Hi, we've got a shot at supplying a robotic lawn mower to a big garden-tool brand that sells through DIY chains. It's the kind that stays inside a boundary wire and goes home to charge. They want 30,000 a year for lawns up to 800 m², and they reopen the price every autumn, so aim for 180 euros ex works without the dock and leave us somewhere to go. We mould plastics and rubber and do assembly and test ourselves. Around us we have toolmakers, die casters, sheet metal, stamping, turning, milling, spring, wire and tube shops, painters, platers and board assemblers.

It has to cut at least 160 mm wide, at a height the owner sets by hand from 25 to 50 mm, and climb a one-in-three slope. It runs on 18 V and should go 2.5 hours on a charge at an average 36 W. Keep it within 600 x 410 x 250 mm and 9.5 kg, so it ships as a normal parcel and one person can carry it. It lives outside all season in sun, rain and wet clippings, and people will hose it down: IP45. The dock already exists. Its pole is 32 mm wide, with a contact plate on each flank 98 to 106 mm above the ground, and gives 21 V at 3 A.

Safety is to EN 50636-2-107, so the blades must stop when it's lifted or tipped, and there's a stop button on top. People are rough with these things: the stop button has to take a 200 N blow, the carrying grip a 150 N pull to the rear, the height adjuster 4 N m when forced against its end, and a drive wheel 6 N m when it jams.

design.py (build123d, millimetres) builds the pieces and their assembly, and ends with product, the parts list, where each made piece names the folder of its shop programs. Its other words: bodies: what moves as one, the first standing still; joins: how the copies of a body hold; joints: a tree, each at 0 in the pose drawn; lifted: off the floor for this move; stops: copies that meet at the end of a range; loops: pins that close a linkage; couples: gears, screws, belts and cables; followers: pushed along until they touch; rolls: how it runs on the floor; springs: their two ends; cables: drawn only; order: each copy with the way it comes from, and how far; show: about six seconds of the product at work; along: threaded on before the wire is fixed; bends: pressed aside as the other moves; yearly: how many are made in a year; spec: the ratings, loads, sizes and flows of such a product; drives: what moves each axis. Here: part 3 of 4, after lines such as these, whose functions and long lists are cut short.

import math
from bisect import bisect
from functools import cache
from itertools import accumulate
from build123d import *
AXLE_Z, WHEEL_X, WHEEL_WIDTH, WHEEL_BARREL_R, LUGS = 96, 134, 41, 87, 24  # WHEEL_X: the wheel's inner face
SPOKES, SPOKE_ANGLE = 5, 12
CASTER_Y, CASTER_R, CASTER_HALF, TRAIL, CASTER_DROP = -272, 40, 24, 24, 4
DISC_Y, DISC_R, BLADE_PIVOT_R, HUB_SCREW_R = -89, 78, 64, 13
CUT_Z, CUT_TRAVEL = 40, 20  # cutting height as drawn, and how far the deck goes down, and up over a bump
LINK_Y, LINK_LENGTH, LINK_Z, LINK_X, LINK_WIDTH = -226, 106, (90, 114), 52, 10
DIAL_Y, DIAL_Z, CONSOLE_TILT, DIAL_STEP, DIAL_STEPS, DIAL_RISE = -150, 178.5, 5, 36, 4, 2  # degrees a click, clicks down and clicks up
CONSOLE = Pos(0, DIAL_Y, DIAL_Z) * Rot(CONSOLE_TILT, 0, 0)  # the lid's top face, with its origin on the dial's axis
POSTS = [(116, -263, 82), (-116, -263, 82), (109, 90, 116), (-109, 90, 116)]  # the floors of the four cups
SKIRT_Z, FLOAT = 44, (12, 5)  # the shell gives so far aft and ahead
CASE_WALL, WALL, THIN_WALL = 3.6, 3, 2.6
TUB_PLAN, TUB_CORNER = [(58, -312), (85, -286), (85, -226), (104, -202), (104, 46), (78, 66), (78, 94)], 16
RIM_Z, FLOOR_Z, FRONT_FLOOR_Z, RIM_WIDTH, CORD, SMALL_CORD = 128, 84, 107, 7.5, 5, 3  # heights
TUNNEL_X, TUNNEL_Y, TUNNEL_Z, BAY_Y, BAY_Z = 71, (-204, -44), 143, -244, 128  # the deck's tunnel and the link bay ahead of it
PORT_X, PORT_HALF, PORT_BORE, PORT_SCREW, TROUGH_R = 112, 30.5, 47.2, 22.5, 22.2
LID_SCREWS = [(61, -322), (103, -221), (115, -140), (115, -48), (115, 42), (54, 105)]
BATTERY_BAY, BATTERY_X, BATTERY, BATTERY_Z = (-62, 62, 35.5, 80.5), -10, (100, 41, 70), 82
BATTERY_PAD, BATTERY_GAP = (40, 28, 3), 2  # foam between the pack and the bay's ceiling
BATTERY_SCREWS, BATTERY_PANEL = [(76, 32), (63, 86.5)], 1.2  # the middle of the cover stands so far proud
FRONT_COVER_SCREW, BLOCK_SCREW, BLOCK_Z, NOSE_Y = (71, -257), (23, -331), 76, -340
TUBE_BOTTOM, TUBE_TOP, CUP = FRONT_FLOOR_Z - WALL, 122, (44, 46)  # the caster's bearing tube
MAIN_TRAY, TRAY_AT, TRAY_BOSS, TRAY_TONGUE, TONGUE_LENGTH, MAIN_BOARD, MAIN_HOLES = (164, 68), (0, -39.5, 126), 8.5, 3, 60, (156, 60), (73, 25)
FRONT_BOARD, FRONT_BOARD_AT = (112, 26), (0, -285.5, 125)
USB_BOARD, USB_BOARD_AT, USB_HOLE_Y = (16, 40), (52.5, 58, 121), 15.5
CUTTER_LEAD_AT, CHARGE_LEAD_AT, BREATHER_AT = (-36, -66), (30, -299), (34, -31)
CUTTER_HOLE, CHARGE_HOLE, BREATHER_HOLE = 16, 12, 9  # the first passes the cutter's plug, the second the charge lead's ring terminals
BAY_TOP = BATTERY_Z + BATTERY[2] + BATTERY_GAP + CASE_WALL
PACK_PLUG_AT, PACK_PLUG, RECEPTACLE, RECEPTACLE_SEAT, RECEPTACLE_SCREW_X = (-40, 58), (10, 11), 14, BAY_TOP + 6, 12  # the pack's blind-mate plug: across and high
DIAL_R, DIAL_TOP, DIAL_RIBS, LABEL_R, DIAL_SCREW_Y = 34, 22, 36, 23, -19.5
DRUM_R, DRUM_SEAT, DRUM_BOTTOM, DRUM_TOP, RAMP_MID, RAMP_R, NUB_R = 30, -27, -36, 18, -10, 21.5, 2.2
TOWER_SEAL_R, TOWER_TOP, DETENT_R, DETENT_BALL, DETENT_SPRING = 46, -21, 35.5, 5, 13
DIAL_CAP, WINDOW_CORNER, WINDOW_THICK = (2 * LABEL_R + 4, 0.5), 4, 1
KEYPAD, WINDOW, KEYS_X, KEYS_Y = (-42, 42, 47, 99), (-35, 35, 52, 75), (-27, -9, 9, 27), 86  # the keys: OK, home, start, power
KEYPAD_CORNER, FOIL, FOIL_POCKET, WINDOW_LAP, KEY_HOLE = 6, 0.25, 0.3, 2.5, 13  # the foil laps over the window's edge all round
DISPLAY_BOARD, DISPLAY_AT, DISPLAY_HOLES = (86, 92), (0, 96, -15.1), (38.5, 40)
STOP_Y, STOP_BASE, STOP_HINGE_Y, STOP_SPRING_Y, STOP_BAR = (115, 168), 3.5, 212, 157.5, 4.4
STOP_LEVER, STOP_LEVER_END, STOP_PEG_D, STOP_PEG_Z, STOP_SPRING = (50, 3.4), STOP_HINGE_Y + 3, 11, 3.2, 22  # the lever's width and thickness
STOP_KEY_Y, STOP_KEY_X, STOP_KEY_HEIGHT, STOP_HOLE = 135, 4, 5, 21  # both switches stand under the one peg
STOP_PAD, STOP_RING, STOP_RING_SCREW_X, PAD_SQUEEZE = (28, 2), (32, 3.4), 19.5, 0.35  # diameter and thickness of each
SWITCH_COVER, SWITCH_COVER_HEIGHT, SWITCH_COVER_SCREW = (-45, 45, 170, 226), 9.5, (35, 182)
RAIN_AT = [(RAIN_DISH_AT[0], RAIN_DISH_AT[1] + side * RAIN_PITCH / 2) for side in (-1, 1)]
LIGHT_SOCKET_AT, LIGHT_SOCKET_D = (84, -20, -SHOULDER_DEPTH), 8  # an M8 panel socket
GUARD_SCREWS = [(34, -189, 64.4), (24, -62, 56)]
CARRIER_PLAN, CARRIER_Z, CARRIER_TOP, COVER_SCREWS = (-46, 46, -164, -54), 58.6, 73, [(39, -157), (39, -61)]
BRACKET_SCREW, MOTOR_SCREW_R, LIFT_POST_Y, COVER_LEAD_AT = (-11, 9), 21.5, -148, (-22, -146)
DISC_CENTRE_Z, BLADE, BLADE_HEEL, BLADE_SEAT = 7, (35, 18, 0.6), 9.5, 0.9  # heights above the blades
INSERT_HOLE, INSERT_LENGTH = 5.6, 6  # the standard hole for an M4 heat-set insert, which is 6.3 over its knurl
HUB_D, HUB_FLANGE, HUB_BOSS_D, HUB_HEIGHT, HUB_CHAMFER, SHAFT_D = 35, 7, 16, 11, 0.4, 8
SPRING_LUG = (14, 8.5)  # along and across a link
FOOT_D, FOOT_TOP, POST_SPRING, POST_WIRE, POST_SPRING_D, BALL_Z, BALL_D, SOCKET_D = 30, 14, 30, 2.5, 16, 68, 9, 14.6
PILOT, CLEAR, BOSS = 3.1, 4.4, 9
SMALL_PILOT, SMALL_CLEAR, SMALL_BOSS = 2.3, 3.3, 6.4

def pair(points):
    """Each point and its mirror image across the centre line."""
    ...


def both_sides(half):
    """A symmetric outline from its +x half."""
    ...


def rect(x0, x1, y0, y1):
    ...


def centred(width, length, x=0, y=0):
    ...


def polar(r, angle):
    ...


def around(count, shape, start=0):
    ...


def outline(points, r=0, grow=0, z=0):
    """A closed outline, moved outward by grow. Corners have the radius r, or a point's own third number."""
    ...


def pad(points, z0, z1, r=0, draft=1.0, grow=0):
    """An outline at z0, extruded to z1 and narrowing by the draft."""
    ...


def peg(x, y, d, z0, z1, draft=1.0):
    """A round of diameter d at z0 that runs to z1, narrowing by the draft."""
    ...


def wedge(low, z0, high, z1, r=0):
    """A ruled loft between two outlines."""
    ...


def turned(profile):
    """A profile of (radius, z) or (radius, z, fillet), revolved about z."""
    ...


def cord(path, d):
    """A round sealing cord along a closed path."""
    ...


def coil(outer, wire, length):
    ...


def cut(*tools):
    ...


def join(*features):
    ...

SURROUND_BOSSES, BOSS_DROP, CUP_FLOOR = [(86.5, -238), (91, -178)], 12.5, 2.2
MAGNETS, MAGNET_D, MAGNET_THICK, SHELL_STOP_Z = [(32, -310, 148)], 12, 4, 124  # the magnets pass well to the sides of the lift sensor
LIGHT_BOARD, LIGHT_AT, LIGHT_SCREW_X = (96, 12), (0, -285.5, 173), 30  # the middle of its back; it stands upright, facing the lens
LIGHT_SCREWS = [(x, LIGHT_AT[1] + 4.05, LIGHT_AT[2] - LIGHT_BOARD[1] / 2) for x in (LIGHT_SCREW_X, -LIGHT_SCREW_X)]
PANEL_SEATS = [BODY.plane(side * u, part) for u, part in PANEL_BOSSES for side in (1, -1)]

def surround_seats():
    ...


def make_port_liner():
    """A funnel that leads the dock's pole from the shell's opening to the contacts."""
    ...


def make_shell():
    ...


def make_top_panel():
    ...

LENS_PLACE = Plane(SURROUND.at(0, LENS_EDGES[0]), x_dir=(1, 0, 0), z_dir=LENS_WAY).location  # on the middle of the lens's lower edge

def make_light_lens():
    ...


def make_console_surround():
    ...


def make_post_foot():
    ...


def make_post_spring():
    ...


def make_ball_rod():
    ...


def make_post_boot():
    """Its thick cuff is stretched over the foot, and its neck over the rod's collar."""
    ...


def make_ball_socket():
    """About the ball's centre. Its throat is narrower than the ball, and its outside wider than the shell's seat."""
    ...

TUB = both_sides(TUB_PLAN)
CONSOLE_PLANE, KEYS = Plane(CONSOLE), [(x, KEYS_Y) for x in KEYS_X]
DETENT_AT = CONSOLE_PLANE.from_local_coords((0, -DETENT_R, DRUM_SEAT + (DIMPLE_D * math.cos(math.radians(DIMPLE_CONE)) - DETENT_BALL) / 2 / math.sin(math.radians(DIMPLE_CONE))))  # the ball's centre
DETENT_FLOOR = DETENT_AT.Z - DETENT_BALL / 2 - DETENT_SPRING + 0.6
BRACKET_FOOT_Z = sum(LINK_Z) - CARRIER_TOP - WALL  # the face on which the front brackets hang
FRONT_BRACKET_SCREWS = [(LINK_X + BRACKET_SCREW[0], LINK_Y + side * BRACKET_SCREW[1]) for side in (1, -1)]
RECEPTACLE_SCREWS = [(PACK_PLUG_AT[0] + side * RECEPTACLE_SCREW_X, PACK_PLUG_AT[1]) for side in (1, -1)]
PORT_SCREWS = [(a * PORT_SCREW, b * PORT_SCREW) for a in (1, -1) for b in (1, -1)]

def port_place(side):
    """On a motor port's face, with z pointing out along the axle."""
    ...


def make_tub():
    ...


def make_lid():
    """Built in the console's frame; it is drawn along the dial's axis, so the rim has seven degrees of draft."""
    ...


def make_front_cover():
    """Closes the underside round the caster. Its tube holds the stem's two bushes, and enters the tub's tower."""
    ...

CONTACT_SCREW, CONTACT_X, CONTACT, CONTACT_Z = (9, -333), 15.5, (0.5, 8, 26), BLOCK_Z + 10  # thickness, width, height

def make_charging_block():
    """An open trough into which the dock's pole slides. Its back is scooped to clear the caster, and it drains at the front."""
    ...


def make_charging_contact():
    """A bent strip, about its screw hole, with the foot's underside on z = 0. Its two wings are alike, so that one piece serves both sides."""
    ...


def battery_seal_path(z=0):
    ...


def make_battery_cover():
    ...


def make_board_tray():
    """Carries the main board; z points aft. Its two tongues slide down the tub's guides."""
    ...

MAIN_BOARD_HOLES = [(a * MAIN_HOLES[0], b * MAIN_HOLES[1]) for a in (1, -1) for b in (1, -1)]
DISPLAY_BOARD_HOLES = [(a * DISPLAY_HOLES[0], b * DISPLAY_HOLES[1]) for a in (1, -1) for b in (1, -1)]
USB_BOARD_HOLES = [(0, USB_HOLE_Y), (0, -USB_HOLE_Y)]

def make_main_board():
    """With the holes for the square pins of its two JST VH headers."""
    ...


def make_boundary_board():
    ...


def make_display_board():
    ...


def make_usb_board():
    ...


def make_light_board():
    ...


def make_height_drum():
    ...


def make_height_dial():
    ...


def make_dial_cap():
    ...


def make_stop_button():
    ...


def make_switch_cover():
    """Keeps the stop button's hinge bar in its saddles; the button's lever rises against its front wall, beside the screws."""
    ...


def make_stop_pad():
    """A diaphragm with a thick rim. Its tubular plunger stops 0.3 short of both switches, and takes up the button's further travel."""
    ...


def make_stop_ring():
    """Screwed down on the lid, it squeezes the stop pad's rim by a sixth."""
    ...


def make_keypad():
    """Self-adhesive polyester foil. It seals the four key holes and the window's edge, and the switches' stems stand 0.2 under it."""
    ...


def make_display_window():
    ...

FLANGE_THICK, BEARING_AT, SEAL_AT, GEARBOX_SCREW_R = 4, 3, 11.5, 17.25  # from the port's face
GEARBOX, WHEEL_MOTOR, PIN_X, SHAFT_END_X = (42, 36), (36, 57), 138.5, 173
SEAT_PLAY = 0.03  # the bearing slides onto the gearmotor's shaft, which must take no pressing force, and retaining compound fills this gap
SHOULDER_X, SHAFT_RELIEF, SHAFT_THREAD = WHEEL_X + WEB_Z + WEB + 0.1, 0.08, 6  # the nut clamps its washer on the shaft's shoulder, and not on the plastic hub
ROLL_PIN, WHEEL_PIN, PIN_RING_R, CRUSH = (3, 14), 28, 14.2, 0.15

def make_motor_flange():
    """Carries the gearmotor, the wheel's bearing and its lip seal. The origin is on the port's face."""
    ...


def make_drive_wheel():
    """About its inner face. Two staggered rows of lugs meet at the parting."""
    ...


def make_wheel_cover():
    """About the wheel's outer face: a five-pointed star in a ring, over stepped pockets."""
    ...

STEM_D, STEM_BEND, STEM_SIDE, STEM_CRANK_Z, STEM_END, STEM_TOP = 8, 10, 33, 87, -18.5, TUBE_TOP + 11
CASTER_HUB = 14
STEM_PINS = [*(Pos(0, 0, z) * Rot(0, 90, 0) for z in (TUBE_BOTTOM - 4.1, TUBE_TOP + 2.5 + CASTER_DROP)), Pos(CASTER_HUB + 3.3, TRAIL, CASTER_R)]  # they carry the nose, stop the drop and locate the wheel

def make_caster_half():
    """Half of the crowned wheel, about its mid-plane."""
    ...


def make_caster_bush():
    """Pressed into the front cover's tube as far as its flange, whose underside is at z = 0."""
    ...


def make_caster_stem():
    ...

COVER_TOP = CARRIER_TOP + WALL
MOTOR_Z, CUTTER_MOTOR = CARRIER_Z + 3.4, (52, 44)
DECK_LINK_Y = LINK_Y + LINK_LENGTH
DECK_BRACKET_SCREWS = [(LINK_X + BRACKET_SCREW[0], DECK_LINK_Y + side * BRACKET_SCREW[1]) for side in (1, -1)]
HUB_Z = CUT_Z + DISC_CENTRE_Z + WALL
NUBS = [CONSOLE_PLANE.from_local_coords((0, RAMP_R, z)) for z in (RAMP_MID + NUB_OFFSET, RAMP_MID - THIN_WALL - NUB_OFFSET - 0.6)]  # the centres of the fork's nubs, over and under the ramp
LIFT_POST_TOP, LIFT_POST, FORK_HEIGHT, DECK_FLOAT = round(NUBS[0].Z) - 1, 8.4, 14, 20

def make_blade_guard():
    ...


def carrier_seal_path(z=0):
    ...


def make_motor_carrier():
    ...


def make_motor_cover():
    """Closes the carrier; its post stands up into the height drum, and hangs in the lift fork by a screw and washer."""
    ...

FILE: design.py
def lift_fork_blank():
    (over, under), back, bottom = NUBS, LIFT_POST_Y + 6.6, LIFT_POST_TOP - FORK_HEIGHT
    fingers = [(back, under.Z - 6), (under.Y + 2.6, under.Z - 4, 1), (under.Y + 2.6, under.Z - 0.3), (back + 6.5, under.Z - 0.3, 2), (back + 6.5, over.Z + 0.3, 2), (over.Y + 2.6, over.Z + 0.3),
               (over.Y + 2.6, over.Z + 4.6, 1), (back, over.Z + 4.6, 1)]
    with BuildPart() as fork:
        add(Plane.YZ * pad(rect(LIFT_POST_Y - 7, LIFT_POST_Y + 7, bottom, LIFT_POST_TOP), 0, 7, 0.8, 0.6))
        join(Plane.YZ * pad(fingers, 0, 2.4))
        mirror(about=Plane.YZ)
        with Locations(*NUBS):
            Sphere(NUB_R, rotation=(0, 90, 0))
    return fork.part


def lift_fork_core():
    return pad(centred(LIFT_POST, LIFT_POST, 0, LIFT_POST_Y), LIFT_POST_TOP, LIFT_POST_TOP - 50, 1.5, -0.6, 0.4)


def make_lift_fork():
    """Its two nubs straddle the drum's ramp. The post slides up through it when the deck rides over a bump."""
    with BuildPart() as fork:
        add(lift_fork_blank())
        cut(lift_fork_core())
    return fork.part


JOURNAL_D, JOURNAL_HEIGHTS = 8, [z - COVER_TOP for z in LINK_Z]


def link_bracket_blank():
    """Stands on its foot, with the face from which the journals stand out on x = 0."""
    top = JOURNAL_HEIGHTS[1] + 7
    with BuildPart() as bracket:
        add(pad(rect(BRACKET_SCREW[0] - 6, -0.1, -15, 15), 0, 4, 3))
        join(pad(rect(-4, LINK_WIDTH + 1, -8, 8), 0, top, 0, 0.6), wedge(rect(-15, -3, -1.3, 1.3), 3, rect(-4.5, -2, -0.9, 0.9), top - 8))
        cut(*(peg(BRACKET_SCREW[0], side * BRACKET_SCREW[1], CLEAR, 0, 4, 0) for side in (1, -1)))
    return bracket.part


def link_bracket_core():
    core = pad(rect(-10, 10, -2, JOURNAL_HEIGHTS[1] + 9), 0, 45, draft=-1)
    return Plane.YZ * (core - [peg(0, z, JOURNAL_D, 0, LINK_WIDTH, 0.5) - peg(0, z, 2.8, -1.5, LINK_WIDTH, 0) for z in JOURNAL_HEIGHTS] + [peg(0, z, 2.8, -4.5, 1, 0) for z in JOURNAL_HEIGHTS])


def make_link_bracket():
    with BuildPart() as bracket:
        add(link_bracket_blank())
        cut(link_bracket_core())
    return bracket.part


def make_deck_link():
    """An I-section between two eyes, about the first eye; the spring hooks into its lug."""
    half, lug = LINK_WIDTH / 2 - 0.25, SPRING_LUG
    with BuildPart() as link:
        add(pad(rect(0, LINK_LENGTH, -5, 5), 0, half - 0.5))
        cut(pad(rect(7.5, LINK_LENGTH - 7.5, -2.8, 2.8), half, 1.3, 2, 2))
        join(*(peg(x, 0, 13.5, 0, half) for x in (0, LINK_LENGTH)), pad([(lug[0] - 6, -4), (lug[0] - 3, -lug[1] - 3, 2.5), (lug[0] + 3, -lug[1] - 3, 2.5), (lug[0] + 3.2, -4)], 0, 1.5))
        cut(*(peg(x, 0, JOURNAL_D + 0.2, 0, half, -0.6) for x in (0, LINK_LENGTH)), peg(lug[0], -lug[1], 2.4, 0, 2, 0))
        mirror(about=Plane.XY)
    return link.part


SPRING_ENDS = [Vector(0, LINK_Y + SPRING_LUG[0], LINK_Z[1] - SPRING_LUG[1]), Vector(0, DECK_LINK_Y - SPRING_LUG[0], LINK_Z[0] + SPRING_LUG[1])]
DECK_SPRING = round((SPRING_ENDS[1] - SPRING_ENDS[0]).length - 7, 1)


DECK_COIL, STOP_COIL, DETENT_COIL = (6.5, 0.9, DECK_SPRING), (8, 0.7, STOP_SPRING), (4.8, 0.6, DETENT_SPRING)  # outer diameter, wire, fitted length


def make_deck_spring():
    return coil(*DECK_COIL)


def make_stop_spring():
    return coil(*STOP_COIL)


def make_detent_spring():
    return coil(*DETENT_COIL)


def make_disc_hub():
    """About the face that the disc bears on."""
    bore, boss, rim, c = SHAFT_D / 2, HUB_BOSS_D / 2, HUB_D / 2, HUB_CHAMFER
    with BuildPart() as hub:
        add(turned([(bore, c), (bore + c, 0), (rim - c, 0), (rim, c), (rim, HUB_FLANGE), (boss, HUB_FLANGE), (boss, HUB_HEIGHT - c), (boss - c, HUB_HEIGHT), (bore, HUB_HEIGHT)]))
        cut(*around(3, peg(HUB_SCREW_R, 0, 4, 0, HUB_FLANGE, 0), 180), Pos(0, 0, HUB_FLANGE / 2) * Rot(0, 90, 0) * peg(0, 0, 4, 0, HUB_D, 0))  # M4: three for the disc, one for the set screw
    return hub.part


def make_cutting_disc():
    """About the underside of the blades: a flat rim, a cone, and a recessed centre with a cap over the shaft's end."""
    rim, centre, seats = 2.3, DISC_CENTRE_Z, [polar(BLADE_PIVOT_R, 90 + 120 * k) for k in range(3)]
    with BuildPart() as disc:
        add(turned([(0, centre - 5.5), (7.2, centre - 5.5, 2), (7.6, centre), (23, centre), (50, rim), (DISC_R - 0.1, rim, 1), (DISC_R, rim + WALL), (50, rim + WALL), (23.3, centre + WALL), (SHAFT_D / 2 + 0.1, centre + WALL),
                    (SHAFT_D / 2 + 0.05, centre - 2.5), (0, centre - 2.5)]))
        ridge = Solid.make_loft([Wire.make_polygon([(*polar(BLADE_PIVOT_R + side * width, 90 + 4 * k), z) for side, width, z in ((-1, 3, rim + 1), (1, 3, rim + 1), (1, 0.8, depth), (-1, 0.8, depth))])
                                 for k in range(-7, 8) for depth in [BLADE_SEAT + 0.3 + 1.5 * (k / 7) ** 2]])
        join(*around(3, ridge), *(peg(x, y, 12, rim + 1, BLADE_SEAT, 10) for x, y in seats), *(peg(x, y, 12, rim + 1, 10, 2) for x, y in seats))
        cut(*(peg(x, y, INSERT_HOLE, BLADE_SEAT, 8.5, 0) for x, y in seats), *around(3, peg(HUB_SCREW_R, 0, 4.5, 0, 12, 0), 180))
    return disc.part


BLADE_HOLE, BLADE_BEVEL, BLADE_LAND = 7, 20, 0.05


def make_blade():
    """About its hole; both long edges are ground."""
    length, width, thick = BLADE
    run = (thick - BLADE_LAND) / math.tan(math.radians(BLADE_BEVEL))
    with BuildPart() as blade:
        with BuildSketch(Plane.YZ.offset(-BLADE_HEEL)):
            Polygon(*both_sides([(width / 2, 0), (width / 2, BLADE_LAND), (width / 2 - run, thick)]), align=None)
        extrude(amount=length)
        cut(peg(0, 0, BLADE_HOLE, 0, thick, 0))
    return blade.part


def ring_of(bore, outside, thick):
    with BuildPart() as part:
        add(peg(0, 0, outside, 0, thick, 0))
        cut(peg(0, 0, bore, 0, thick, 0))
    return part.part


def screw(d, length, head_d, head_height, tip=0.8, under=()):
    """A cross-recessed pan head screw. tip: the point's length in diameters; under: a shoulder or flange beneath the head."""
    point = [(0, -length), (d / 2 - (0.4 * d if tip > 0.5 else tip * d), -length), (d / 2, tip * d - length)]
    with BuildPart() as part:
        add(turned([*point, *(under or [(d / 2, 0), (head_d / 2, 0)]), (head_d / 2, head_height * 0.55), (head_d * 0.31, head_height), (0, head_height)]))
        arm = wedge(centred(head_d * 0.2, d * 0.15), head_height * 0.3, centred(head_d * 0.56, d * 0.22), head_height)
        cut(arm, Rot(0, 0, 90) * arm)
    return part.part


def tapping_screw(length):
    return screw(3.9, length, 7.4, 3.2)


def small_tapping_screw(length):
    return screw(2.9, length, 5.5, 2.4)


def make_m3_screw():
    return screw(3, 10, 5.6, 2.4, 0.12)


def make_m4_screw():
    return screw(4, 10, 8, 3.1, 0.12)


def make_journal_screw():
    return screw(3.5, 13, 7, 3.2, under=[(1.75, 0), (5.5, 0), (5.5, 0.9), (3.5, 0.9)])


def make_blade_screw():
    return screw(4, 8, 10, 2.4, 0.12, [(2, -BLADE_SEAT), (BLADE_HOLE / 2 - 0.2, -BLADE_SEAT), (BLADE_HOLE / 2 - 0.2, 0), (5, 0)])


def make_set_screw():
    with BuildPart() as part:
        add(turned([(0, -12), (1.55, -12), (2, -11.5), (2, 0), (0, 0)]))
        with BuildSketch():
            RegularPolygon(1, 6, major_radius=False)
        extrude(amount=-2.5, mode=Mode.SUBTRACT)
    return part.part


def nut(d, flats, height, collar=0.0):
    with BuildPart() as part:
        with BuildSketch():
            RegularPolygon(flats / 2, 6, major_radius=False)
        extrude(amount=height)
        add(turned([(0, 0), (flats / 2, 0), (flats * 0.6, flats * 0.07), (flats * 0.6, height - flats * 0.07), (flats / 2, height), (0, height)]), mode=Mode.INTERSECT)
        if collar:
            join(peg(0, 0, flats - 0.8, height, height + collar, 20))
        cut(peg(0, 0, d, 0, height + collar, 0))
    return part.part


def roll_pin(d, length):
    """About its middle."""
    with BuildPart() as pin:
        Cylinder(d / 2, length)
        chamfer(pin.edges().filter_by(GeomType.CIRCLE), 0.6, 0.3)
        Cylinder(d / 2 - 0.6, length, mode=Mode.SUBTRACT)
        Box(0.36, d, length, align=(Align.CENTER, Align.MAX, Align.CENTER), mode=Mode.SUBTRACT)
    return pin.part


def make_wheel_gearmotor():
    """About the gearbox's face, with y up. The boss pilots in the flange and keeps the bearing's outer ring."""
    (box_d, box), (can_d, can) = GEARBOX, WHEEL_MOTOR
    with BuildPart() as motor:
        add(turned([(0, -box - can), (can_d / 2, -box - can, 2), (can_d / 2, -box), (box_d / 2, -box, 1), (box_d / 2, 0, 0.5), (10.88, 0), (10.88, BEARING_AT), (9.3, BEARING_AT), (9.3, 2), (4.1, 2), (4.1, -10.1), (0, -10.1)]))
        join(Plane.XZ * peg(0, 6 - box - can, 8, 0, -box_d / 2, 0))  # the lead's sleeve
        cut(*around(4, peg(GEARBOX_SCREW_R, 0, 3, 0, -7.5, 0), 45))
    return motor.part


def make_wheel_shaft():
    """A slip fit in its bearing; from there it is relieved, and it ends in a shoulder and a thread that is smaller than the seal's lip."""
    seat, shoulder, end, r, relieved, stud = BEARING_AT + 7.5, SHOULDER_X - PORT_X, SHAFT_END_X - PORT_X, (SHAFT_D - SEAT_PLAY) / 2, (SHAFT_D - SHAFT_RELIEF) / 2, SHAFT_THREAD / 2
    with BuildPart() as shaft:
        add(turned([(0, -10), (r, -10), (r, seat), (relieved, seat + 0.5), (relieved, shoulder - 0.6), (relieved - 0.2, shoulder), (stud, shoulder), (stud, end - 0.6), (stud - 0.6, end), (0, end)]))
        cut(Pos(0, 0, PIN_X - PORT_X) * Rot(0, 90, 0) * peg(0, 0, ROLL_PIN[0], -6, 6, 0))
    return shaft.part


def make_shaft_seal():
    """8 x 22 x 7, with the air side on z = 0."""
    with BuildPart() as seal:
        add(turned([(10.5, 0), (11, 0.7), (11, 6.3), (10.5, 7), (9.1, 7), (9, 2), (6.1, 2), (6.5, 5.6), (6.1, 6.6), (5.6, 6.6), ((SHAFT_D - SHAFT_RELIEF) / 2, 5), (5.4, 2), (5.5, 0)]))
    return seal.part


def torus(middle_d, d):
    with BuildPart() as part:
        Torus(middle_d / 2, d / 2)
    return part.part


def seal_strip(path, d):
    with BuildPart() as strip:
        add(cord(path, d))
    return strip.part


def make_cutter_motor():
    """About its face; a skirt round the shaft makes a labyrinth with the hub."""
    d, height = CUTTER_MOTOR
    with BuildPart() as motor:
        add(turned([(5.1, 0), (8.6, 0), (8.6, -3), (11.7, -3), (12, -2.7), (12, 0), (d / 2, 0, 0.5), (d / 2, height, 3), (0, height), (0, 12.1), (5.1, 12.1)]))
        join(Plane.XZ * peg(0, 12, 8, 20, d / 2 + 2, 0))  # the lead's sleeve
        cut(*around(4, peg(MOTOR_SCREW_R, 0, 3, 0, 8, 0), 45))
    return motor.part


def make_cutter_shaft():
    shoulder, end = HUB_Z + HUB_HEIGHT - MOTOR_Z, HUB_Z - 4.5 - MOTOR_Z
    with BuildPart() as shaft:
        add(turned([(0, end), (SHAFT_D / 2 - 0.5, end), (SHAFT_D / 2 - 0.01, end + 0.5), (SHAFT_D / 2 - 0.01, shoulder), (5, shoulder), (5, 12), (0, 12)]))
        cut(pad(rect(SHAFT_D / 2 - 0.5, 5, -4, 4), HUB_Z - MOTOR_Z, HUB_Z - MOTOR_Z + HUB_FLANGE, draft=0))  # the set screw's flat
    return shaft.part


def make_insert():
    """Drawn at the root of its knurl, whose teeth melt a further 0.3 into the boss"""
    with BuildPart() as insert:
        add(turned([(2, 0), (INSERT_HOLE / 2 + 0.04, 0), (INSERT_HOLE / 2 + 0.04, 1.2 - INSERT_LENGTH), (INSERT_HOLE / 2 - 0.05, 1 - INSERT_LENGTH), (INSERT_HOLE / 2 - 0.05, -INSERT_LENGTH), (2, -INSERT_LENGTH)]))
    return insert.part


def make_axle_cap():
    with BuildPart() as cap:
        add(turned([(3.96, 0), (8, 0), (8, 2.2, 1), (5, 6.3, 6), (0, 6.3), (0, 5.9), (4.2, 5.5), (7.2, 2), (7.2, 0.5), (3.96, 1.2)]))
    return cap.part


def ball(d):
    with BuildPart() as part:
        Sphere(d / 2)
    return part.part


def magnet(d, thick):
    with BuildPart() as part:
        add(turned([(0, 0), (d / 2, 0, 0.2), (d / 2, thick, 0.2), (0, thick)]))
    return part.part


def grommet(hole, bore, wall=CASE_WALL):
    """For a wall that stands on z = 0."""
    r = hole / 2
    with BuildPart() as part:
        add(turned([(bore / 2, -1.8, 0.4), (r - 0.6, -1.8), (r + 0.6, -0.3), (r + 0.6, 0), (r, 0), (r, wall), (r + 1.5, wall), (r + 1.5, wall + 1.5, 0.6), (bore / 2, wall + 1.5, 0.4)]))
    return part.part


RECEPTACLE_FLANGE, RECEPTACLE_TOP = 2, 7


def make_battery():
    plug_plan, tip = centred(PACK_PLUG[0], PACK_PLUG[0], PACK_PLUG_AT[0] - BATTERY_X), BATTERY[2] + PACK_PLUG[1]
    with BuildPart() as battery:
        add(pad(centred(*BATTERY[:2]), 0, BATTERY[2], 9, 0))
        fillet(battery.edges().filter_by(Plane.XY), 1.5)
        join(pad(plug_plan, BATTERY[2], tip - 1.5, draft=0), pad(plug_plan, tip - 1.5, tip, draft=45))
    return battery.part


def make_battery_receptacle():
    """About the face under its flange. Its funnel finds the pack's plug, as the pack slides up the bay."""
    mouth, bore = BAY_TOP - CASE_WALL + 0.5 - RECEPTACLE_SEAT, centred(PACK_PLUG[0], PACK_PLUG[0] - PLUG_GRIP)
    with BuildPart() as part:
        add(pad(centred(RECEPTACLE, RECEPTACLE), mouth, RECEPTACLE_TOP, 1, 0))
        join(pad(centred(2 * RECEPTACLE_SCREW_X + 8, 10), 0, RECEPTACLE_FLANGE, 3, 0))
        cut(pad(bore, mouth, 0.5, draft=0), pad(bore, mouth + 1.5, mouth, draft=-45), *(peg(x, y, SMALL_CLEAR, 0, RECEPTACLE_FLANGE, 0) for x, y in pair([(RECEPTACLE_SCREW_X, 0)])))
    return part.part


def make_battery_pad():
    with BuildPart() as foam:
        add(pad(centred(*BATTERY_PAD[:2]), 0, BATTERY_PAD[2], 2, 0))
    return foam.part


def make_breather():
    """A grommet that is closed by a membrane, which passes air and sound but no water."""
    with BuildPart() as breather:
        add(grommet(BREATHER_HOLE, 6))
        join(peg(0, 0, 6.2, CASE_WALL, CASE_WALL + 0.3, 0))
    return breather.part


PANEL_THREAD, PANEL_FLANGE, ELBOW = 10, 2.5, (14, 10)  # the light socket's thread and flange; its plug's reach and the height of its outlet


def make_light_socket():
    """About the face under its flange."""
    r = LIGHT_SOCKET_D / 2
    with BuildPart() as part:
        add(turned([(0, -PANEL_THREAD), (r - 0.4, -PANEL_THREAD), (r, 0.4 - PANEL_THREAD), (r, 0), (6, 0), (6, PANEL_FLANGE), (3.5, PANEL_FLANGE), (3.5, PANEL_FLANGE + 6.5), (3, PANEL_FLANGE + 7), (0, PANEL_FLANGE + 7)]))
    return part.part


def make_light_plug():
    """A moulded elbow, about its mouth; the lead leaves along y."""
    reach, height = ELBOW
    with BuildPart() as part:
        add(turned([(3.37, 0), (5, 0), (5, height + 4, 2), (0, height + 4), (0, 7.2), (3.37, 7.2)]))
        join(Plane.XZ * peg(0, height, 5.4, 0, -reach, 2))
    return part.part


def make_display():
    with BuildPart() as display:
        add(pad(centred(66, 21), 0, 6.2, 1, 0))
        join(pad(centred(64, 19), 6.2, 9, draft=0))
    return display.part


TAG_THICK, TAG_REACH = 0.6, 11


def make_ring_terminal():
    """About its hole; the barrel points along y."""
    with BuildPart() as tag:
        add(peg(0, 0, 6, 0, TAG_THICK, 0))
        join(pad(rect(-1.4, 1.4, 0, TAG_REACH), 0, TAG_THICK, draft=0), Plane.XZ * peg(0, 1.6, 3.2, -6, -TAG_REACH, 0))
        cut(peg(0, 0, 3.2, 0, 1, 0))
    return tag.part


XH, PH, VH, MINI_FIT = (2.5, 4.9, 5.75, 7), (2, 3.9, 4.5, 6), (3.96, 3.9, 8.5, 9.4), (4.2, 5.4, 9.6, 12.8)  # connector series: pitch, length beyond the end pins, width, height
PLUG_PROUD, PLUG_GRIP, SEAL_WASHER = 3, 0.04, 0.8


def socket(series, pins):
    """A shrouded header with a keying slot, about the middle of its foot."""
    pitch, extra, width, height = series
    length = pitch * (pins - 1) + extra
    with BuildPart() as part:
        add(pad(centred(length, width), 0, height, draft=0))
        cut(pad(centred(length - 1.6, width - 1.6), 2, height, draft=0), pad(rect(-0.8, 0.8, 0, width), 3, height, draft=0))
    return part.part


def plug(series, pins):
    pitch, extra, width, height = series
    length = pitch * (pins - 1) + extra
    with BuildPart() as part:
        add(pad(centred(length - 1.6, width - 1.6 + PLUG_GRIP), 2, height + PLUG_PROUD, draft=0))
        join(pad(rect(-0.7, 0.7, 0, width / 2), 3.5, height + PLUG_PROUD, draft=0), pad(centred(length, width - 1.6 + PLUG_GRIP), height + PLUG_PROUD - 1, height + PLUG_PROUD, draft=0))
    return part.part


# ---------------------------------------------------------------- where things sit
SIDES, FLIP = (1, -1), Rot(180, 0, 0)

TRAY_PLACE = Plane(TRAY_AT, x_dir=(-1, 0, 0), z_dir=(0, 1, 0)).location
MAIN_PLACE, DISPLAY_PLACE = TRAY_PLACE * Pos(0, 0, TRAY_BOSS), CONSOLE * Pos(DISPLAY_AT)
BOUNDARY_PLACE, USB_PLACE, LIGHT_PLACE = Pos(FRONT_BOARD_AT) * Rot(90, 0, 0), Pos(USB_BOARD_AT) * Rot(0, 180, 0), Pos(LIGHT_AT) * Rot(90, 0, 0)
# Sockets, by board: x, y. Those of the display and boundary boards stand on the back.
MAIN_SOCKETS = {"left motor": (-54, 24), "display": (-28, 24), "right motor": (-2, 24), "boundary": (21, 24), "usb": (-66, 13), "cutter": (42, 23), "battery": (60, 21), "charge": (72, 12)}
DISPLAY_SOCKETS, BOUNDARY_SOCKET = {"main": (-2, 30), "light": (32, 4), "rain": (22, 34)}, (-35, 8)
LIGHT_PADS, USB_PADS = (16, -2), (5.3, 0)  # where these two boards' leads are soldered
SOCKETS = {**{name: MAIN_PLACE * Pos(x, y, 1.6) for name, (x, y) in MAIN_SOCKETS.items()}, **{name: DISPLAY_PLACE * Pos(x, y) * FLIP for name, (x, y) in DISPLAY_SOCKETS.items()},
           "front": BOUNDARY_PLACE * Pos(*BOUNDARY_SOCKET) * FLIP}
# Leads of different kinds can't change places: each kind has its own series or count. Series, pins in a row, sockets.
CONNECTORS = {"Eight-way": (XH, 8, ["left motor", "right motor"]), "Ten-way": (PH, 10, ["display", "main"]), "Seven-way": (PH, 7, ["boundary", "front"]), "Four-way": (XH, 4, ["usb"]),
              "Two-way": (XH, 2, ["light"]), "Rain": (PH, 2, ["rain"]), "Power": (VH, 3, ["cutter"]), "Charge": (VH, 2, ["charge"]), "Battery": (MINI_FIT, 2, ["battery"])}
CASTER, DISC = Pos(0, CASTER_Y, 0), Pos(0, DISC_Y, 0)
BLADE_PLACES = [DISC * Rot(0, 0, 90 + 120 * k) * Pos(BLADE_PIVOT_R, 0, CUT_Z) for k in range(3)]
CONTACT_PLACES = [Pos(x, y, CONTACT_Z) * Rot(0, 0, 0 if x > 0 else 180) for x, y in pair([CONTACT_SCREW])]
CONTACT_TAGS = [Pos(x, y, CONTACT_Z + CONTACT[0]) * Rot(0, 0, math.copysign(20, -x)) for x, y in pair([CONTACT_SCREW])]
GEARBOX_SCREWS = [port_place(side) * Rot(0, 0, 45 + 90 * k) * Pos(GEARBOX_SCREW_R, 0, FLANGE_THICK) for side in SIDES for k in range(4)]
RAIN_TAGS = [CONSOLE * Pos(x, y, -CASE_WALL) * Rot(0, 0, -90) * FLIP for x, y in RAIN_AT]
CUTTER_SCREWS = [DISC * Rot(0, 0, 45 + 90 * k) * Pos(MOTOR_SCREW_R, 0, CARRIER_Z) * FLIP for k in range(4)]
LIGHT_SOCKET_PLACE = CONSOLE * Pos(LIGHT_SOCKET_AT) * Pos(0, 0, SEAL_WASHER)
LINK_MID = LINK_X + LINK_WIDTH / 2
SPRING_WAY = (SPRING_ENDS[1] - SPRING_ENDS[0]).normalized()


def connectors(kind, half):
    """Every socket or every plug of a kind, in its place."""
    series, pins, names = CONNECTORS[kind]
    piece = half(series, pins)
    return [SOCKETS[name] * piece for name in names]


def motor_place(side):
    return port_place(side) * Rot(0, 0, 90 * side)


def axle_place(side, x):
    """On the axle at x, with z pointing outward, turning with the wheel."""
    return Pos(side * x, 0, AXLE_Z) * Rot(0, side * 90, 0) * Rot(0, 0, -90 - side * SPOKE_ANGLE)


def link_place(side, upper):
    if upper:
        return Plane((side * LINK_MID, LINK_Y, LINK_Z[1]), x_dir=(0, 1, 0), z_dir=(1, 0, 0)).location
    return Plane((side * LINK_MID, DECK_LINK_Y, LINK_Z[0]), x_dir=(0, -1, 0), z_dir=(1, 0, 0)).location


if __name__ == "__main__":
    screw_13, screw_16, screw_19, small_screw, m3_screw = tapping_screw(13), tapping_screw(16), tapping_screw(19), small_tapping_screw(9.5), make_m3_screw()
    wheel, wheel_cover, flange, gearmotor, wheel_shaft = make_drive_wheel(), make_wheel_cover(), make_motor_flange(), make_wheel_gearmotor(), make_wheel_shaft()
    bracket, link, stem_pin, washer, bush, caster_half = make_link_bracket(), make_deck_link(), roll_pin(*ROLL_PIN), ring_of(8.4, 16, 1.6), make_caster_bush(), make_caster_half()
    foot, post_spring, rod, boot, ball_socket = make_post_foot(), make_post_spring(), make_ball_rod(), make_post_boot(), make_ball_socket()
    blade, contact, tag, journal_screw, seal_washer = make_blade(), make_charging_contact(), make_ring_terminal(), make_journal_screw(), ring_of(3, 6, SEAL_WASHER)
    assembly = Compound(children=[
        Location() * make_tub(),  # Chassis tub-1
        Location() * seal_strip(outline(TUB, TUB_CORNER, CORD / 2 + 0.2, RIM_Z - 1.75), CORD),  # Rim seal-1
        CONSOLE * Pos(0, 0, TOWER_TOP - 1.75) * torus(2 * TOWER_SEAL_R, CORD),  # Tower seal-1
        CONSOLE * make_lid(),  # Chassis lid-1
        *[Pos(x, y, RIM_Z + WALL) * screw_16 for x, y in pair(LID_SCREWS)],  # Lid screw
        Location() * make_front_cover(),  # Front cover-1
        *[Pos(x, y, FRONT_FLOOR_Z - 9) * FLIP * screw_19 for x, y in pair([FRONT_COVER_SCREW])],  # Front cover screw
        Location() * make_charging_block(),  # Charging block-1
        *[Pos(x, y, BLOCK_Z) * FLIP * screw_13 for x, y in pair([BLOCK_SCREW])],  # Block screw
        *[place * contact for place in CONTACT_PLACES],  # Charging contact
        *[place * tag for place in CONTACT_TAGS + RAIN_TAGS],  # Ring terminal
        *[place * Pos(0, 0, TAG_THICK) * small_screw for place in CONTACT_TAGS],  # Contact screw
        Pos(BATTERY_X, PACK_PLUG_AT[1], BATTERY_Z) * make_battery(),  # Battery pack-1
        Pos(*PACK_PLUG_AT, RECEPTACLE_SEAT) * make_battery_receptacle(),  # Battery receptacle-1
        *[Pos(x, y, RECEPTACLE_SEAT + RECEPTACLE_FLANGE) * small_screw for x, y in RECEPTACLE_SCREWS],  # Receptacle screw
        Pos(BATTERY_X + 15, PACK_PLUG_AT[1], BATTERY_Z + BATTERY[2]) * make_battery_pad(),  # Battery pad-1
        Location() * make_battery_cover(),  # Battery cover-1
        Location() * seal_strip(battery_seal_path(FLOOR_Z - 1.05), SMALL_CORD),  # Battery seal-1
        *[Pos(x, y, FLOOR_Z - 7) * FLIP * screw_16 for x, y in pair(BATTERY_SCREWS)],  # Battery cover screw
        Pos(*CUTTER_LEAD_AT, TUNNEL_Z) * grommet(CUTTER_HOLE, 4.5),  # Tub grommet-1
        Pos(*COVER_LEAD_AT, CARRIER_TOP) * grommet(CUTTER_HOLE, 4.5, WALL),  # Cover grommet-1
        Pos(*CHARGE_LEAD_AT, FRONT_FLOOR_Z) * grommet(CHARGE_HOLE, 5),  # Small grommet-1
        Pos(*BREATHER_AT, FLOOR_Z) * make_breather(),  # Breather-1

        *[port_place(side) * flange for side in SIDES],  # Motor flange
        *[motor_place(side) * gearmotor for side in SIDES],  # Wheel gearmotor
        *[axle_place(side, PORT_X) * wheel_shaft for side in SIDES],  # Wheel shaft
        *[place * seal_washer for place in GEARBOX_SCREWS],  # Gearbox screw seal
        *[place * Pos(0, 0, SEAL_WASHER) * m3_screw for place in GEARBOX_SCREWS],  # Gearbox screw
        *[port_place(side) * Pos(x, y, FLANGE_THICK) * screw_13 for side in SIDES for x, y in PORT_SCREWS],  # Flange screw
        *[port_place(side) * Pos(0, 0, 0.78) * torus(51, 2) for side in SIDES],  # Flange O-ring
        *[port_place(side) * Pos(0, 0, BEARING_AT) * ring_of(12.7, 22, 7) for side in SIDES],  # Bearing outer ring
        *[port_place(side) * Pos(0, 0, BEARING_AT) * ring_of(8, 12.5, 7) for side in SIDES],  # Bearing inner ring
        *[port_place(side) * Pos(0, 0, SEAL_AT + 7) * FLIP * make_shaft_seal() for side in SIDES],  # Shaft seal
        *[axle_place(side, PIN_X) * Rot(0, 90, 0) * roll_pin(ROLL_PIN[0], WHEEL_PIN) for side in SIDES],  # Wheel pin
        *[axle_place(side, WHEEL_X) * wheel for side in SIDES],  # Drive wheel
        *[axle_place(side, SHOULDER_X) * ring_of(6.4, 18, 1.6) for side in SIDES],  # Wheel washer
        *[axle_place(side, SHOULDER_X + 1.6) * nut(SHAFT_THREAD, 10, 5.2, 1.8) for side in SIDES],  # Wheel nut
        *[axle_place(side, WHEEL_X + WHEEL_WIDTH) * wheel_cover for side in SIDES],  # Wheel cover

        *[CASTER * place * bush for place in (Pos(0, 0, TUBE_BOTTOM) * FLIP, Pos(0, 0, TUBE_TOP))],  # Caster bush
        CASTER * make_caster_stem(),  # Caster stem-1
        *[CASTER * place * stem_pin for place in STEM_PINS],  # Stem pin
        *[CASTER * place * washer for place in (Pos(0, 0, TUBE_BOTTOM - 2.6), Pos(CASTER_HUB + 0.2, TRAIL, CASTER_R) * Rot(0, 90, 0))],  # Caster washer
        CASTER * Pos(0, 0, STEM_TOP - 3) * ring_of(8.04, 12, 3),  # Lift magnet-1
        *[CASTER * Pos(0, TRAIL, CASTER_R) * Rot(0, side * 90, 0) * caster_half for side in SIDES],  # Caster half
        CASTER * Pos(-CASTER_HUB - 0.3, TRAIL, CASTER_R) * Rot(0, -90, 0) * make_axle_cap(),  # Axle cap-1

        *[Pos(side * LINK_X, LINK_Y, BRACKET_FOOT_Z) * Rot(0, 0, 90 - 90 * side) * FLIP * bracket for side in SIDES],  # Front bracket
        *[Pos(x, y, BRACKET_FOOT_Z - 4) * FLIP * screw_13 for x, y in pair(FRONT_BRACKET_SCREWS)],  # Front bracket screw
        *[Pos(side * LINK_X, DECK_LINK_Y, COVER_TOP) * Rot(0, 0, 90 - 90 * side) * bracket for side in SIDES],  # Deck bracket
        *[Pos(x, y, COVER_TOP + 4) * screw_16 for x, y in pair(DECK_BRACKET_SCREWS)],  # Deck bracket screw
        *[link_place(side, upper) * link for upper in (True, False) for side in SIDES],  # Deck link
        *[Pos(side * (LINK_X + LINK_WIDTH), y, z) * Rot(0, side * 90, 0) * journal_screw for y in (LINK_Y, DECK_LINK_Y) for side in SIDES for z in LINK_Z],  # Journal screw
        *[Pos(side * LINK_MID, 0, 0) * Plane(SPRING_ENDS[0] + SPRING_WAY * 3.5, z_dir=SPRING_WAY).location * make_deck_spring() for side in SIDES],  # Deck spring
        Location() * make_motor_carrier(),  # Motor carrier-1
        Location() * seal_strip(carrier_seal_path(CARRIER_TOP - 1.05), SMALL_CORD),  # Carrier seal-1
        *[Pos(x, y, CARRIER_TOP - 0.58) * torus(6, 1.5) for x, y in pair([*COVER_SCREWS, *DECK_BRACKET_SCREWS])],  # Boss O-ring
        DISC * Pos(0, 0, MOTOR_Z - 0.78) * torus(30, 2),  # Motor O-ring-1
        Location() * make_motor_cover(),  # Motor cover-1
        *[Pos(x, y, COVER_TOP) * screw_13 for x, y in pair(COVER_SCREWS)],  # Motor cover screw
        Location() * make_lift_fork(),  # Lift fork-1
        Pos(0, LIFT_POST_Y, LIFT_POST_TOP) * ring_of(4.3, 12, 1),  # Post washer-1
        Pos(0, LIFT_POST_Y, LIFT_POST_TOP + 1) * screw_13,  # Post screw-1
        Location() * make_blade_guard(),  # Blade guard-1
        *[Pos(x, y, z) * FLIP * screw_13 for x, y, z in pair(GUARD_SCREWS)],  # Guard screw
        DISC * Pos(0, 0, MOTOR_Z) * make_cutter_motor(),  # Cutter motor-1
        DISC * Pos(0, 0, MOTOR_Z) * make_cutter_shaft(),  # Cutter shaft-1
        *[place * seal_washer for place in CUTTER_SCREWS],  # Cutter screw seal
        *[place * Pos(0, 0, SEAL_WASHER) * m3_screw for place in CUTTER_SCREWS],  # Cutter motor screw
        DISC * Pos(0, 0, HUB_Z) * make_disc_hub(),  # Disc hub-1
        DISC * Pos(SHAFT_D / 2 + 11.5, 0, HUB_Z + HUB_FLANGE / 2) * Rot(0, 90, 0) * make_set_screw(),  # Set screw-1
        DISC * Pos(0, 0, CUT_Z) * make_cutting_disc(),  # Cutting disc-1
        *[DISC * Rot(0, 0, 180 + 120 * k) * Pos(HUB_SCREW_R, 0, CUT_Z + DISC_CENTRE_Z) * FLIP * make_m4_screw() for k in range(3)],  # Disc screw
        *[place * Pos(0, 0, BLADE_SEAT) * FLIP * make_insert() for place in BLADE_PLACES],  # Disc insert
        *[place * blade for place in BLADE_PLACES],  # Blade
        *[place * FLIP * make_blade_screw() for place in BLADE_PLACES],  # Blade screw

        CONSOLE * make_height_drum(),  # Height drum-1
        Pos(DETENT_AT) * ball(DETENT_BALL),  # Detent ball-1
        Pos(0, DETENT_AT.Y, DETENT_FLOOR) * make_detent_spring(),  # Detent spring-1
        CONSOLE * make_height_dial(),  # Height dial-1
        CONSOLE * Pos(0, DIAL_SCREW_Y - 1.5, DRUM_TOP + 1) * small_screw,  # Dial screw-1
        CONSOLE * Pos(0, 0, DIAL_TOP - 0.5) * make_dial_cap(),  # Dial cap-1
        CONSOLE * make_stop_button(),  # Stop button-1
        CONSOLE * Pos(0, STOP_SPRING_Y, 0) * make_stop_spring(),  # Stop spring-1
        CONSOLE * Pos(0, STOP_KEY_Y) * make_stop_pad(),  # Stop pad-1
        CONSOLE * Pos(0, STOP_KEY_Y) * make_stop_ring(),  # Stop ring-1
        *[CONSOLE * Pos(x, y, STOP_RING[1]) * small_screw for x, y in pair([(STOP_RING_SCREW_X, STOP_KEY_Y)])],  # Stop ring screw
        CONSOLE * make_switch_cover(),  # Switch cover-1
        *[CONSOLE * Pos(x, y, 2) * small_screw for x, y in pair([SWITCH_COVER_SCREW])],  # Switch cover screw
        CONSOLE * Pos(0, 0, -FOIL_POCKET) * make_keypad(),  # Keypad-1
        CONSOLE * Pos(0, sum(WINDOW[2:]) / 2, -FOIL_POCKET - WINDOW_THICK) * make_display_window(),  # Display window-1
        *[CONSOLE * Pos(x, y, 0) * seal_washer for x, y in RAIN_AT],  # Electrode seal
        *[CONSOLE * Pos(x, y, SEAL_WASHER) * m3_screw for x, y in RAIN_AT],  # Rain electrode
        *[place * Pos(0, 0, TAG_THICK) * nut(3, 5.5, 2.4) for place in RAIN_TAGS],  # Electrode nut
        CONSOLE * Pos(LIGHT_SOCKET_AT) * ring_of(LIGHT_SOCKET_D, 12, SEAL_WASHER),  # Light socket seal-1
        LIGHT_SOCKET_PLACE * make_light_socket(),  # Light socket-1
        CONSOLE * Pos(LIGHT_SOCKET_AT) * Pos(0, 0, -CASE_WALL) * FLIP * nut(LIGHT_SOCKET_D, 11, 2.5),  # Light socket nut-1
        LIGHT_SOCKET_PLACE * Pos(0, 0, PANEL_FLANGE) * make_light_plug(),  # Light plug-1

        TRAY_PLACE * make_board_tray(),  # Board tray-1
        MAIN_PLACE * make_main_board(),  # Main board-1
        *[MAIN_PLACE * Pos(x, y, 1.6) * small_screw for x, y in MAIN_BOARD_HOLES],  # Main board screw
        DISPLAY_PLACE * make_display_board(),  # Display board-1
        DISPLAY_PLACE * Pos(0, sum(WINDOW[2:]) / 2 - DISPLAY_AT[1], 1.6) * make_display(),  # Display-1
        *[DISPLAY_PLACE * Pos(x, y) * FLIP * small_screw for x, y in DISPLAY_BOARD_HOLES],  # Display board screw
        BOUNDARY_PLACE * make_boundary_board(),  # Boundary board-1
        USB_PLACE * make_usb_board(),  # USB board-1
        *[USB_PLACE * Pos(x, y, 1.6) * small_screw for x, y in USB_BOARD_HOLES],  # USB board screw
        LIGHT_PLACE * make_light_board(),  # Light board-1
        *[Pos(seat) * FLIP * journal_screw for seat in LIGHT_SCREWS],  # Light board screw
        *connectors("Eight-way", socket),  # Eight-way socket
        *connectors("Eight-way", plug),  # Eight-way plug
        *connectors("Ten-way", socket),  # Ten-way socket
        *connectors("Ten-way", plug),  # Ten-way plug
        *connectors("Seven-way", socket),  # Seven-way socket
        *connectors("Seven-way", plug),  # Seven-way plug
        *connectors("Four-way", socket),  # Four-way socket
        *connectors("Four-way", plug),  # Four-way plug
        *connectors("Two-way", socket),  # Two-way socket
        *connectors("Two-way", plug),  # Two-way plug
        *connectors("Rain", socket),  # Rain socket
        *connectors("Rain", plug),  # Rain plug
        *connectors("Power", socket),  # Power socket
        *connectors("Power", plug),  # Power plug
        *connectors("Charge", socket),  # Charge socket
        *connectors("Charge", plug),  # Charge plug
        *connectors("Battery", socket),  # Battery socket
        *connectors("Battery", plug),  # Battery plug

        *[Pos(cup) * foot for cup in POSTS],  # Post foot
        *[Pos(cup) * Pos(0, 0, FOOT_TOP) * post_spring for cup in POSTS],  # Post spring
        *[Pos(cup) * rod for cup in POSTS],  # Ball rod
        *[Pos(cup) * boot for cup in POSTS],  # Post boot
        *[Pos(cup) * Pos(0, 0, BALL_Z) * ball_socket for cup in POSTS],  # Ball socket
        Location() * make_shell(),  # Shell-1
        Location() * make_top_panel(),  # Top panel-1
        Location() * make_console_surround(),  # Console surround-1
        Location() * make_port_liner(),  # Port liner-1
        LENS_PLACE * make_light_lens(),  # Light lens-1
        *[Pos(seat.origin) * Pos(0, 0, -BOSS_DROP - CUP_FLOOR) * FLIP * small_screw for seat in PANEL_SEATS + surround_seats()],  # Trim screw
        *[Pos(seat) * magnet(MAGNET_D, MAGNET_THICK) for seat in pair(MAGNETS)],  # Shell magnet
    ])


# ---------------------------------------------------------------- product
def copies(name, *numbers):
    """The copies of a piece: the first so many, or from one number to another."""
    first, last = (1, *numbers)[-2:]
    return [f"{name}-{k}" for k in range(first, last + 1)]


def made(name, material, finish, folder=None, **more):
    return {name: {"folder": folder or name.lower().replace(" ", "_"), "material": material, "finish": finish, **more}}


def bought(names, what, **more):
    return {name: {"bought": what, **more} for name in names.split(", ")}


def xyz(point):
    return [round(v, 3) for v in Vector(point)]


def spot(place, x=0, y=0, z=0):
    return xyz((place * Pos(x, y, z)).position)


def thread(male, d, pitch, start, end):
    return {"male": male, "d": d, "pitch": pitch, "from": xyz(start), "to": xyz(end)}


def face_threads(r, depth):
    return [thread(False, 3, 0.5, polar(r, 45 + 90 * k), (*polar(r, 45 + 90 * k), depth)) for k in range(4)]


def put(names, way, travel=40, **more):
    return {"put": [names] if isinstance(names, str) else names, "from": xyz(way), "travel": travel, **more}


def group(name, first, *steps):
    return {"group": name, "steps": [{"put": [first] if isinstance(first, str) else first}, *steps]}


def hinge(name, on, moves, at, axis, **more):
    return {"name": name, "type": "hinge", "on": on, "moves": moves, "at": xyz(at), "axis": xyz(axis), **more}


def lead(d, *points, finish="black rubber"):
    """A cable through (point, direction) on the frame, or (point, direction, body)."""
    return {"d": d, "finish": finish, "through": [[(*body, "frame")[0], xyz(at), xyz(Vector(way).normalized())] for at, way, *body in points]}


def out_of(name, way=1):
    """The back of a plug, and the way out of it (or into it)."""
    height = next(series[3] for series, _, names in CONNECTORS.values() if name in names)
    return spot(SOCKETS[name], z=height + PLUG_PROUD), Plane(SOCKETS[name]).z_dir * way


def halves(half, names):
    """The copies of the sockets, or of the plugs, that have these names."""
    return [f"{kind} {half}-{k}" for kind, (_, _, own) in CONNECTORS.items() for k, name in enumerate(own, 1) if name in names]


def on_console(point, way, *body):
    return spot(CONSOLE, *point), Vector(way).rotate(Axis.X, CONSOLE_TILT), *body


X, Y, UP, DOWN, AFT, AHEAD = (1, 0, 0), (0, 1, 0), (0, 0, 1), (0, 0, -1), (0, 1, 0), (0, -1, 0)
LEFT, RIGHT, CONSOLE_UP = X, (-1, 0, 0), CONSOLE_PLANE.z_dir
BLACK, SATIN, RED, STEEL, RUBBER = "#161618 plastic", "#2a2a2d plastic", "#d5172a plastic", "stainless steel", "black rubber"
GEARMOTOR = "brushless planetary gear motor 42 mm, 18 V 20 W, 100:1, 35 rpm, 3 N m, with Hall sensors"  # its maker steps, drills and threads the shaft to order
CUTTER = "brushless motor 52 mm, 18 V 45 W, 2800 rpm, sealed ball bearings"
LINK_SWING = round(math.degrees(math.asin(CUT_TRAVEL / LINK_LENGTH)), 2)
POST_PIVOT = FOOT_TOP + POST_SPRING / 2
SWING_AFT, SWING_AHEAD = (round(math.degrees(math.asin(travel / (BALL_Z - POST_PIVOT))), 1) for travel in FLOAT)
STOP_SWING = round(math.degrees(math.asin(STOP_BASE / (STOP_HINGE_Y - STOP_Y[0] + 2))), 2)
DIAL_SWING, CHARGE_LEAD_END = DIAL_STEP * DIAL_STEPS, (*CHARGE_LEAD_AT, FRONT_FLOOR_Z - 5)
LINKS = [(f"link {k + 1}", side * LINK_MID, z) for k, (z, side) in enumerate((z, side) for z in LINK_Z[::-1] for side in SIDES)]
WHEELS = [("left wheel", 1, 1), ("right wheel", 2, -1)]  # body, copy, side

product = {
    "name": "Robotic lawn mower",
    "yearly": 30000,
    "pieces": {
        # The top panel's PP is a UV-stabilised grade, and the boards are lacquered against damp
        **made("Shell", "ASA", BLACK), **made("Top panel", "PP", "#565961 plastic"), **made("Console surround", "ASA", SATIN), **made("Light lens", "PC", "clear"), **made("Port liner", "ASA", BLACK),
        **made("Chassis tub", "PP-GF30", BLACK), **made("Chassis lid", "PC-ABS", BLACK), **made("Front cover", "PP-GF30", BLACK), **made("Charging block", "PA6-GF30 V0", BLACK),
        **made("Charging contact", "phosphor bronze", "nickel"), **made("Battery cover", "PP-GF30", BLACK), **made("Board tray", "ABS V0", BLACK),
        **made("Motor flange", "PA6-GF30", BLACK), **made("Drive wheel", "PP-GF30", SATIN), **made("Wheel cover", "ASA", "#38383c plastic"),
        **made("Caster stem", "stainless steel 304", STEEL), **made("Caster half", "PP", SATIN), **made("Caster bush", "acetal (POM)", BLACK),
        **made("Front bracket", "PA6-GF30", BLACK, "link_bracket"), **made("Deck bracket", "PA6-GF30", BLACK, "link_bracket"), **made("Deck link", "PA6-GF30", BLACK),
        **made("Deck spring", "stainless steel 304", STEEL), **made("Motor carrier", "PA6-GF30", BLACK), **made("Motor cover", "PA6-GF30", BLACK), **made("Lift fork", "acetal (POM)", "white plastic"),
        **made("Blade guard", "PP-GF30", BLACK), **made("Cutting disc", "PA6-GF30", BLACK), **made("Blade", "stainless steel 420", STEEL),
        **made("Disc hub", "aluminium 6061-T6", "aluminium", threads=[*(thread(False, 4, 0.7, polar(HUB_SCREW_R, 180 + 120 * k), (*polar(HUB_SCREW_R, 180 + 120 * k), HUB_FLANGE)) for k in range(3)),
                                                                    thread(False, 4, 0.7, (HUB_D / 2, 0, HUB_FLANGE / 2), (SHAFT_D / 2, 0, HUB_FLANGE / 2))]),
        **made("Height drum", "acetal (POM)", BLACK), **made("Detent spring", "stainless steel 304", STEEL), **made("Height dial", "ASA", RED), **made("Dial cap", "PC", BLACK),
        **made("Stop button", "ASA", RED), **made("Stop spring", "stainless steel 304", STEEL), **made("Switch cover", "ASA", BLACK),
        **made("Keypad", "PET", BLACK), **made("Stop pad", "rubber EPDM", RUBBER), **made("Stop ring", "ASA", BLACK), **made("Display window", "PC", "clear"),
        **made("Post foot", "acetal (POM)", BLACK), **made("Post spring", "stainless steel 304", STEEL), **made("Ball rod", "acetal (POM)", BLACK),
        **made("Post boot", "rubber EPDM", RUBBER), **made("Ball socket", "rubber EPDM", RUBBER),
        **made("Main board", "FR4", "green"), **made("Display board", "FR4", "green"), **made("Boundary board", "FR4", "green"), **made("USB board", "FR4", "green"), **made("Light board", "FR4", "white"),

        **bought("Wheel gearmotor", GEARMOTOR, material="steel", finish="zinc steel", grams=600, threads=face_threads(GEARBOX_SCREW_R, -7.5)),
        **bought("Wheel shaft", GEARMOTOR, material="stainless steel", finish=STEEL, grams=30, threads=[thread(True, SHAFT_THREAD, 1, (0, 0, SHAFT_END_X - PORT_X), (0, 0, SHOULDER_X - PORT_X))]),
        **bought("Cutter motor", CUTTER, material="aluminium", finish="aluminium", grams=440, threads=face_threads(MOTOR_SCREW_R, 8)),
        **bought("Cutter shaft", CUTTER, material="stainless steel", finish=STEEL, grams=20),
        **bought("Battery pack", "lithium-ion battery pack 18 V (20 V max) 5 Ah, 5S2P 18650, with protection board, 15 A fuse, thermistor and a blind-mate plug", material="plastic", finish="#2456a8 plastic", grams=700),
        **bought("Battery receptacle", "blind-mate panel receptacle, 4 poles, 13 A", material="PA6", finish=BLACK, grams=4),
        **bought("Battery pad", "self-adhesive EPDM foam pad 40 x 28 x 3", material="foam", finish="dark grey foam", grams=0.5),
        **bought("Display", "LCD module 128 x 32, I2C, 3.3 V 0.1 W, backlit", material="glass", finish="#1b1e21 plastic", grams=14),
        **bought("Bearing outer ring, Bearing inner ring", "BEARING 608"), **bought("Detent ball", "BALL 5", finish=STEEL),
        **bought("Flange O-ring", "ORING 49x2"), **bought("Motor O-ring", "ORING 28x2"), **bought("Boss O-ring", "ORING 4.5x1.5"),
        **bought("Shaft seal", "rotary shaft seal 8 x 22 x 7, type A, nbr", material="rubber", finish=RUBBER, grams=5.1),
        **bought("Wheel pin", "slotted spring pin ISO 8752 3 x 28, stainless", material="stainless steel", finish=STEEL, grams=1),
        **bought("Stem pin", "slotted spring pin ISO 8752 3 x 14, stainless", material="stainless steel", finish=STEEL, grams=0.5),
        **bought("Axle cap", "domed push-on retainer for an 8 mm axle", material="zinc steel", finish="chrome", grams=1.5),
        **bought("Lift magnet", "ring magnet 12 x 8 x 3, neodymium", material="neodymium magnet", finish="nickel", grams=1.4), **bought("Shell magnet", "MAGNET 12x4"),
        **bought("Rim seal", "EPDM foam sealing cord 5 mm, 1150 long", material="foam", finish="dark grey foam", grams=12),
        **bought("Tower seal", "EPDM foam sealing cord 5 mm, 290 long", material="foam", finish="dark grey foam", grams=3),
        **bought("Battery seal", "EPDM foam sealing cord 3 mm, 345 long", material="foam", finish="dark grey foam", grams=1.3),
        **bought("Carrier seal", "EPDM foam sealing cord 3 mm, 395 long", material="foam", finish="dark grey foam", grams=1.5),
        **bought("Tub grommet, Cover grommet", "split sealing grommet for a 16 mm hole, 4.5 mm cable", material="rubber EPDM", finish=RUBBER, grams=1.6, flexible=True),
        **bought("Small grommet", "split sealing grommet for a 12 mm hole, 5 mm cable", material="rubber EPDM", finish=RUBBER, grams=0.9, flexible=True),
        **bought("Breather", "push-in breather vent for a 9 mm hole, with an ePTFE membrane", material="rubber EPDM", finish=RUBBER, grams=0.4, flexible=True),
        **bought("Electrode seal, Gearbox screw seal, Cutter screw seal", "sealing washer 3 x 6 x 0.8 for M3", material="rubber EPDM", finish=RUBBER, grams=0.1),
        **bought("Light socket seal", "sealing washer 8 x 12 x 0.8 for M8", material="rubber EPDM", finish=RUBBER, grams=0.3),
        **bought("Light socket", "M8 snap-in panel socket, 3 poles, IP65, 4 A", material="brass", finish="nickel", grams=5, threads=[thread(True, LIGHT_SOCKET_D, 0.5, (0, 0, -PANEL_THREAD), (0, 0, 0))]),
        **bought("Light socket nut", "panel nut M8 x 0.5", material="brass", finish="nickel", grams=1, threads=[thread(False, LIGHT_SOCKET_D, 0.5, (0, 0, 0), (0, 0, 2.5))]),
        **bought("Light plug", "M8 snap-in elbow plug, 3 poles, IP65, 4 A", material="TPE", finish=RUBBER, grams=3),

        **bought("Ring terminal", "ring terminal M3, 0.75 mm2, tinned", material="copper", finish="tin", grams=0.4),
        **bought("Eight-way socket", "JST XH header B8B-XH-A, 3 A", material="PA6", finish="white plastic", grams=0.9), **bought("Eight-way plug", "JST XH plug XHP-8, 3 A", material="PA6", finish="white plastic", grams=0.8),
        **bought("Four-way socket", "JST XH header B4B-XH-A, 3 A", material="PA6", finish="white plastic", grams=0.5), **bought("Four-way plug", "JST XH plug XHP-4, 3 A", material="PA6", finish="white plastic", grams=0.4),
        **bought("Two-way socket", "JST XH header B2B-XH-A, 3 A", material="PA6", finish="white plastic", grams=0.3), **bought("Two-way plug", "JST XH plug XHP-2, 3 A", material="PA6", finish="white plastic", grams=0.2),
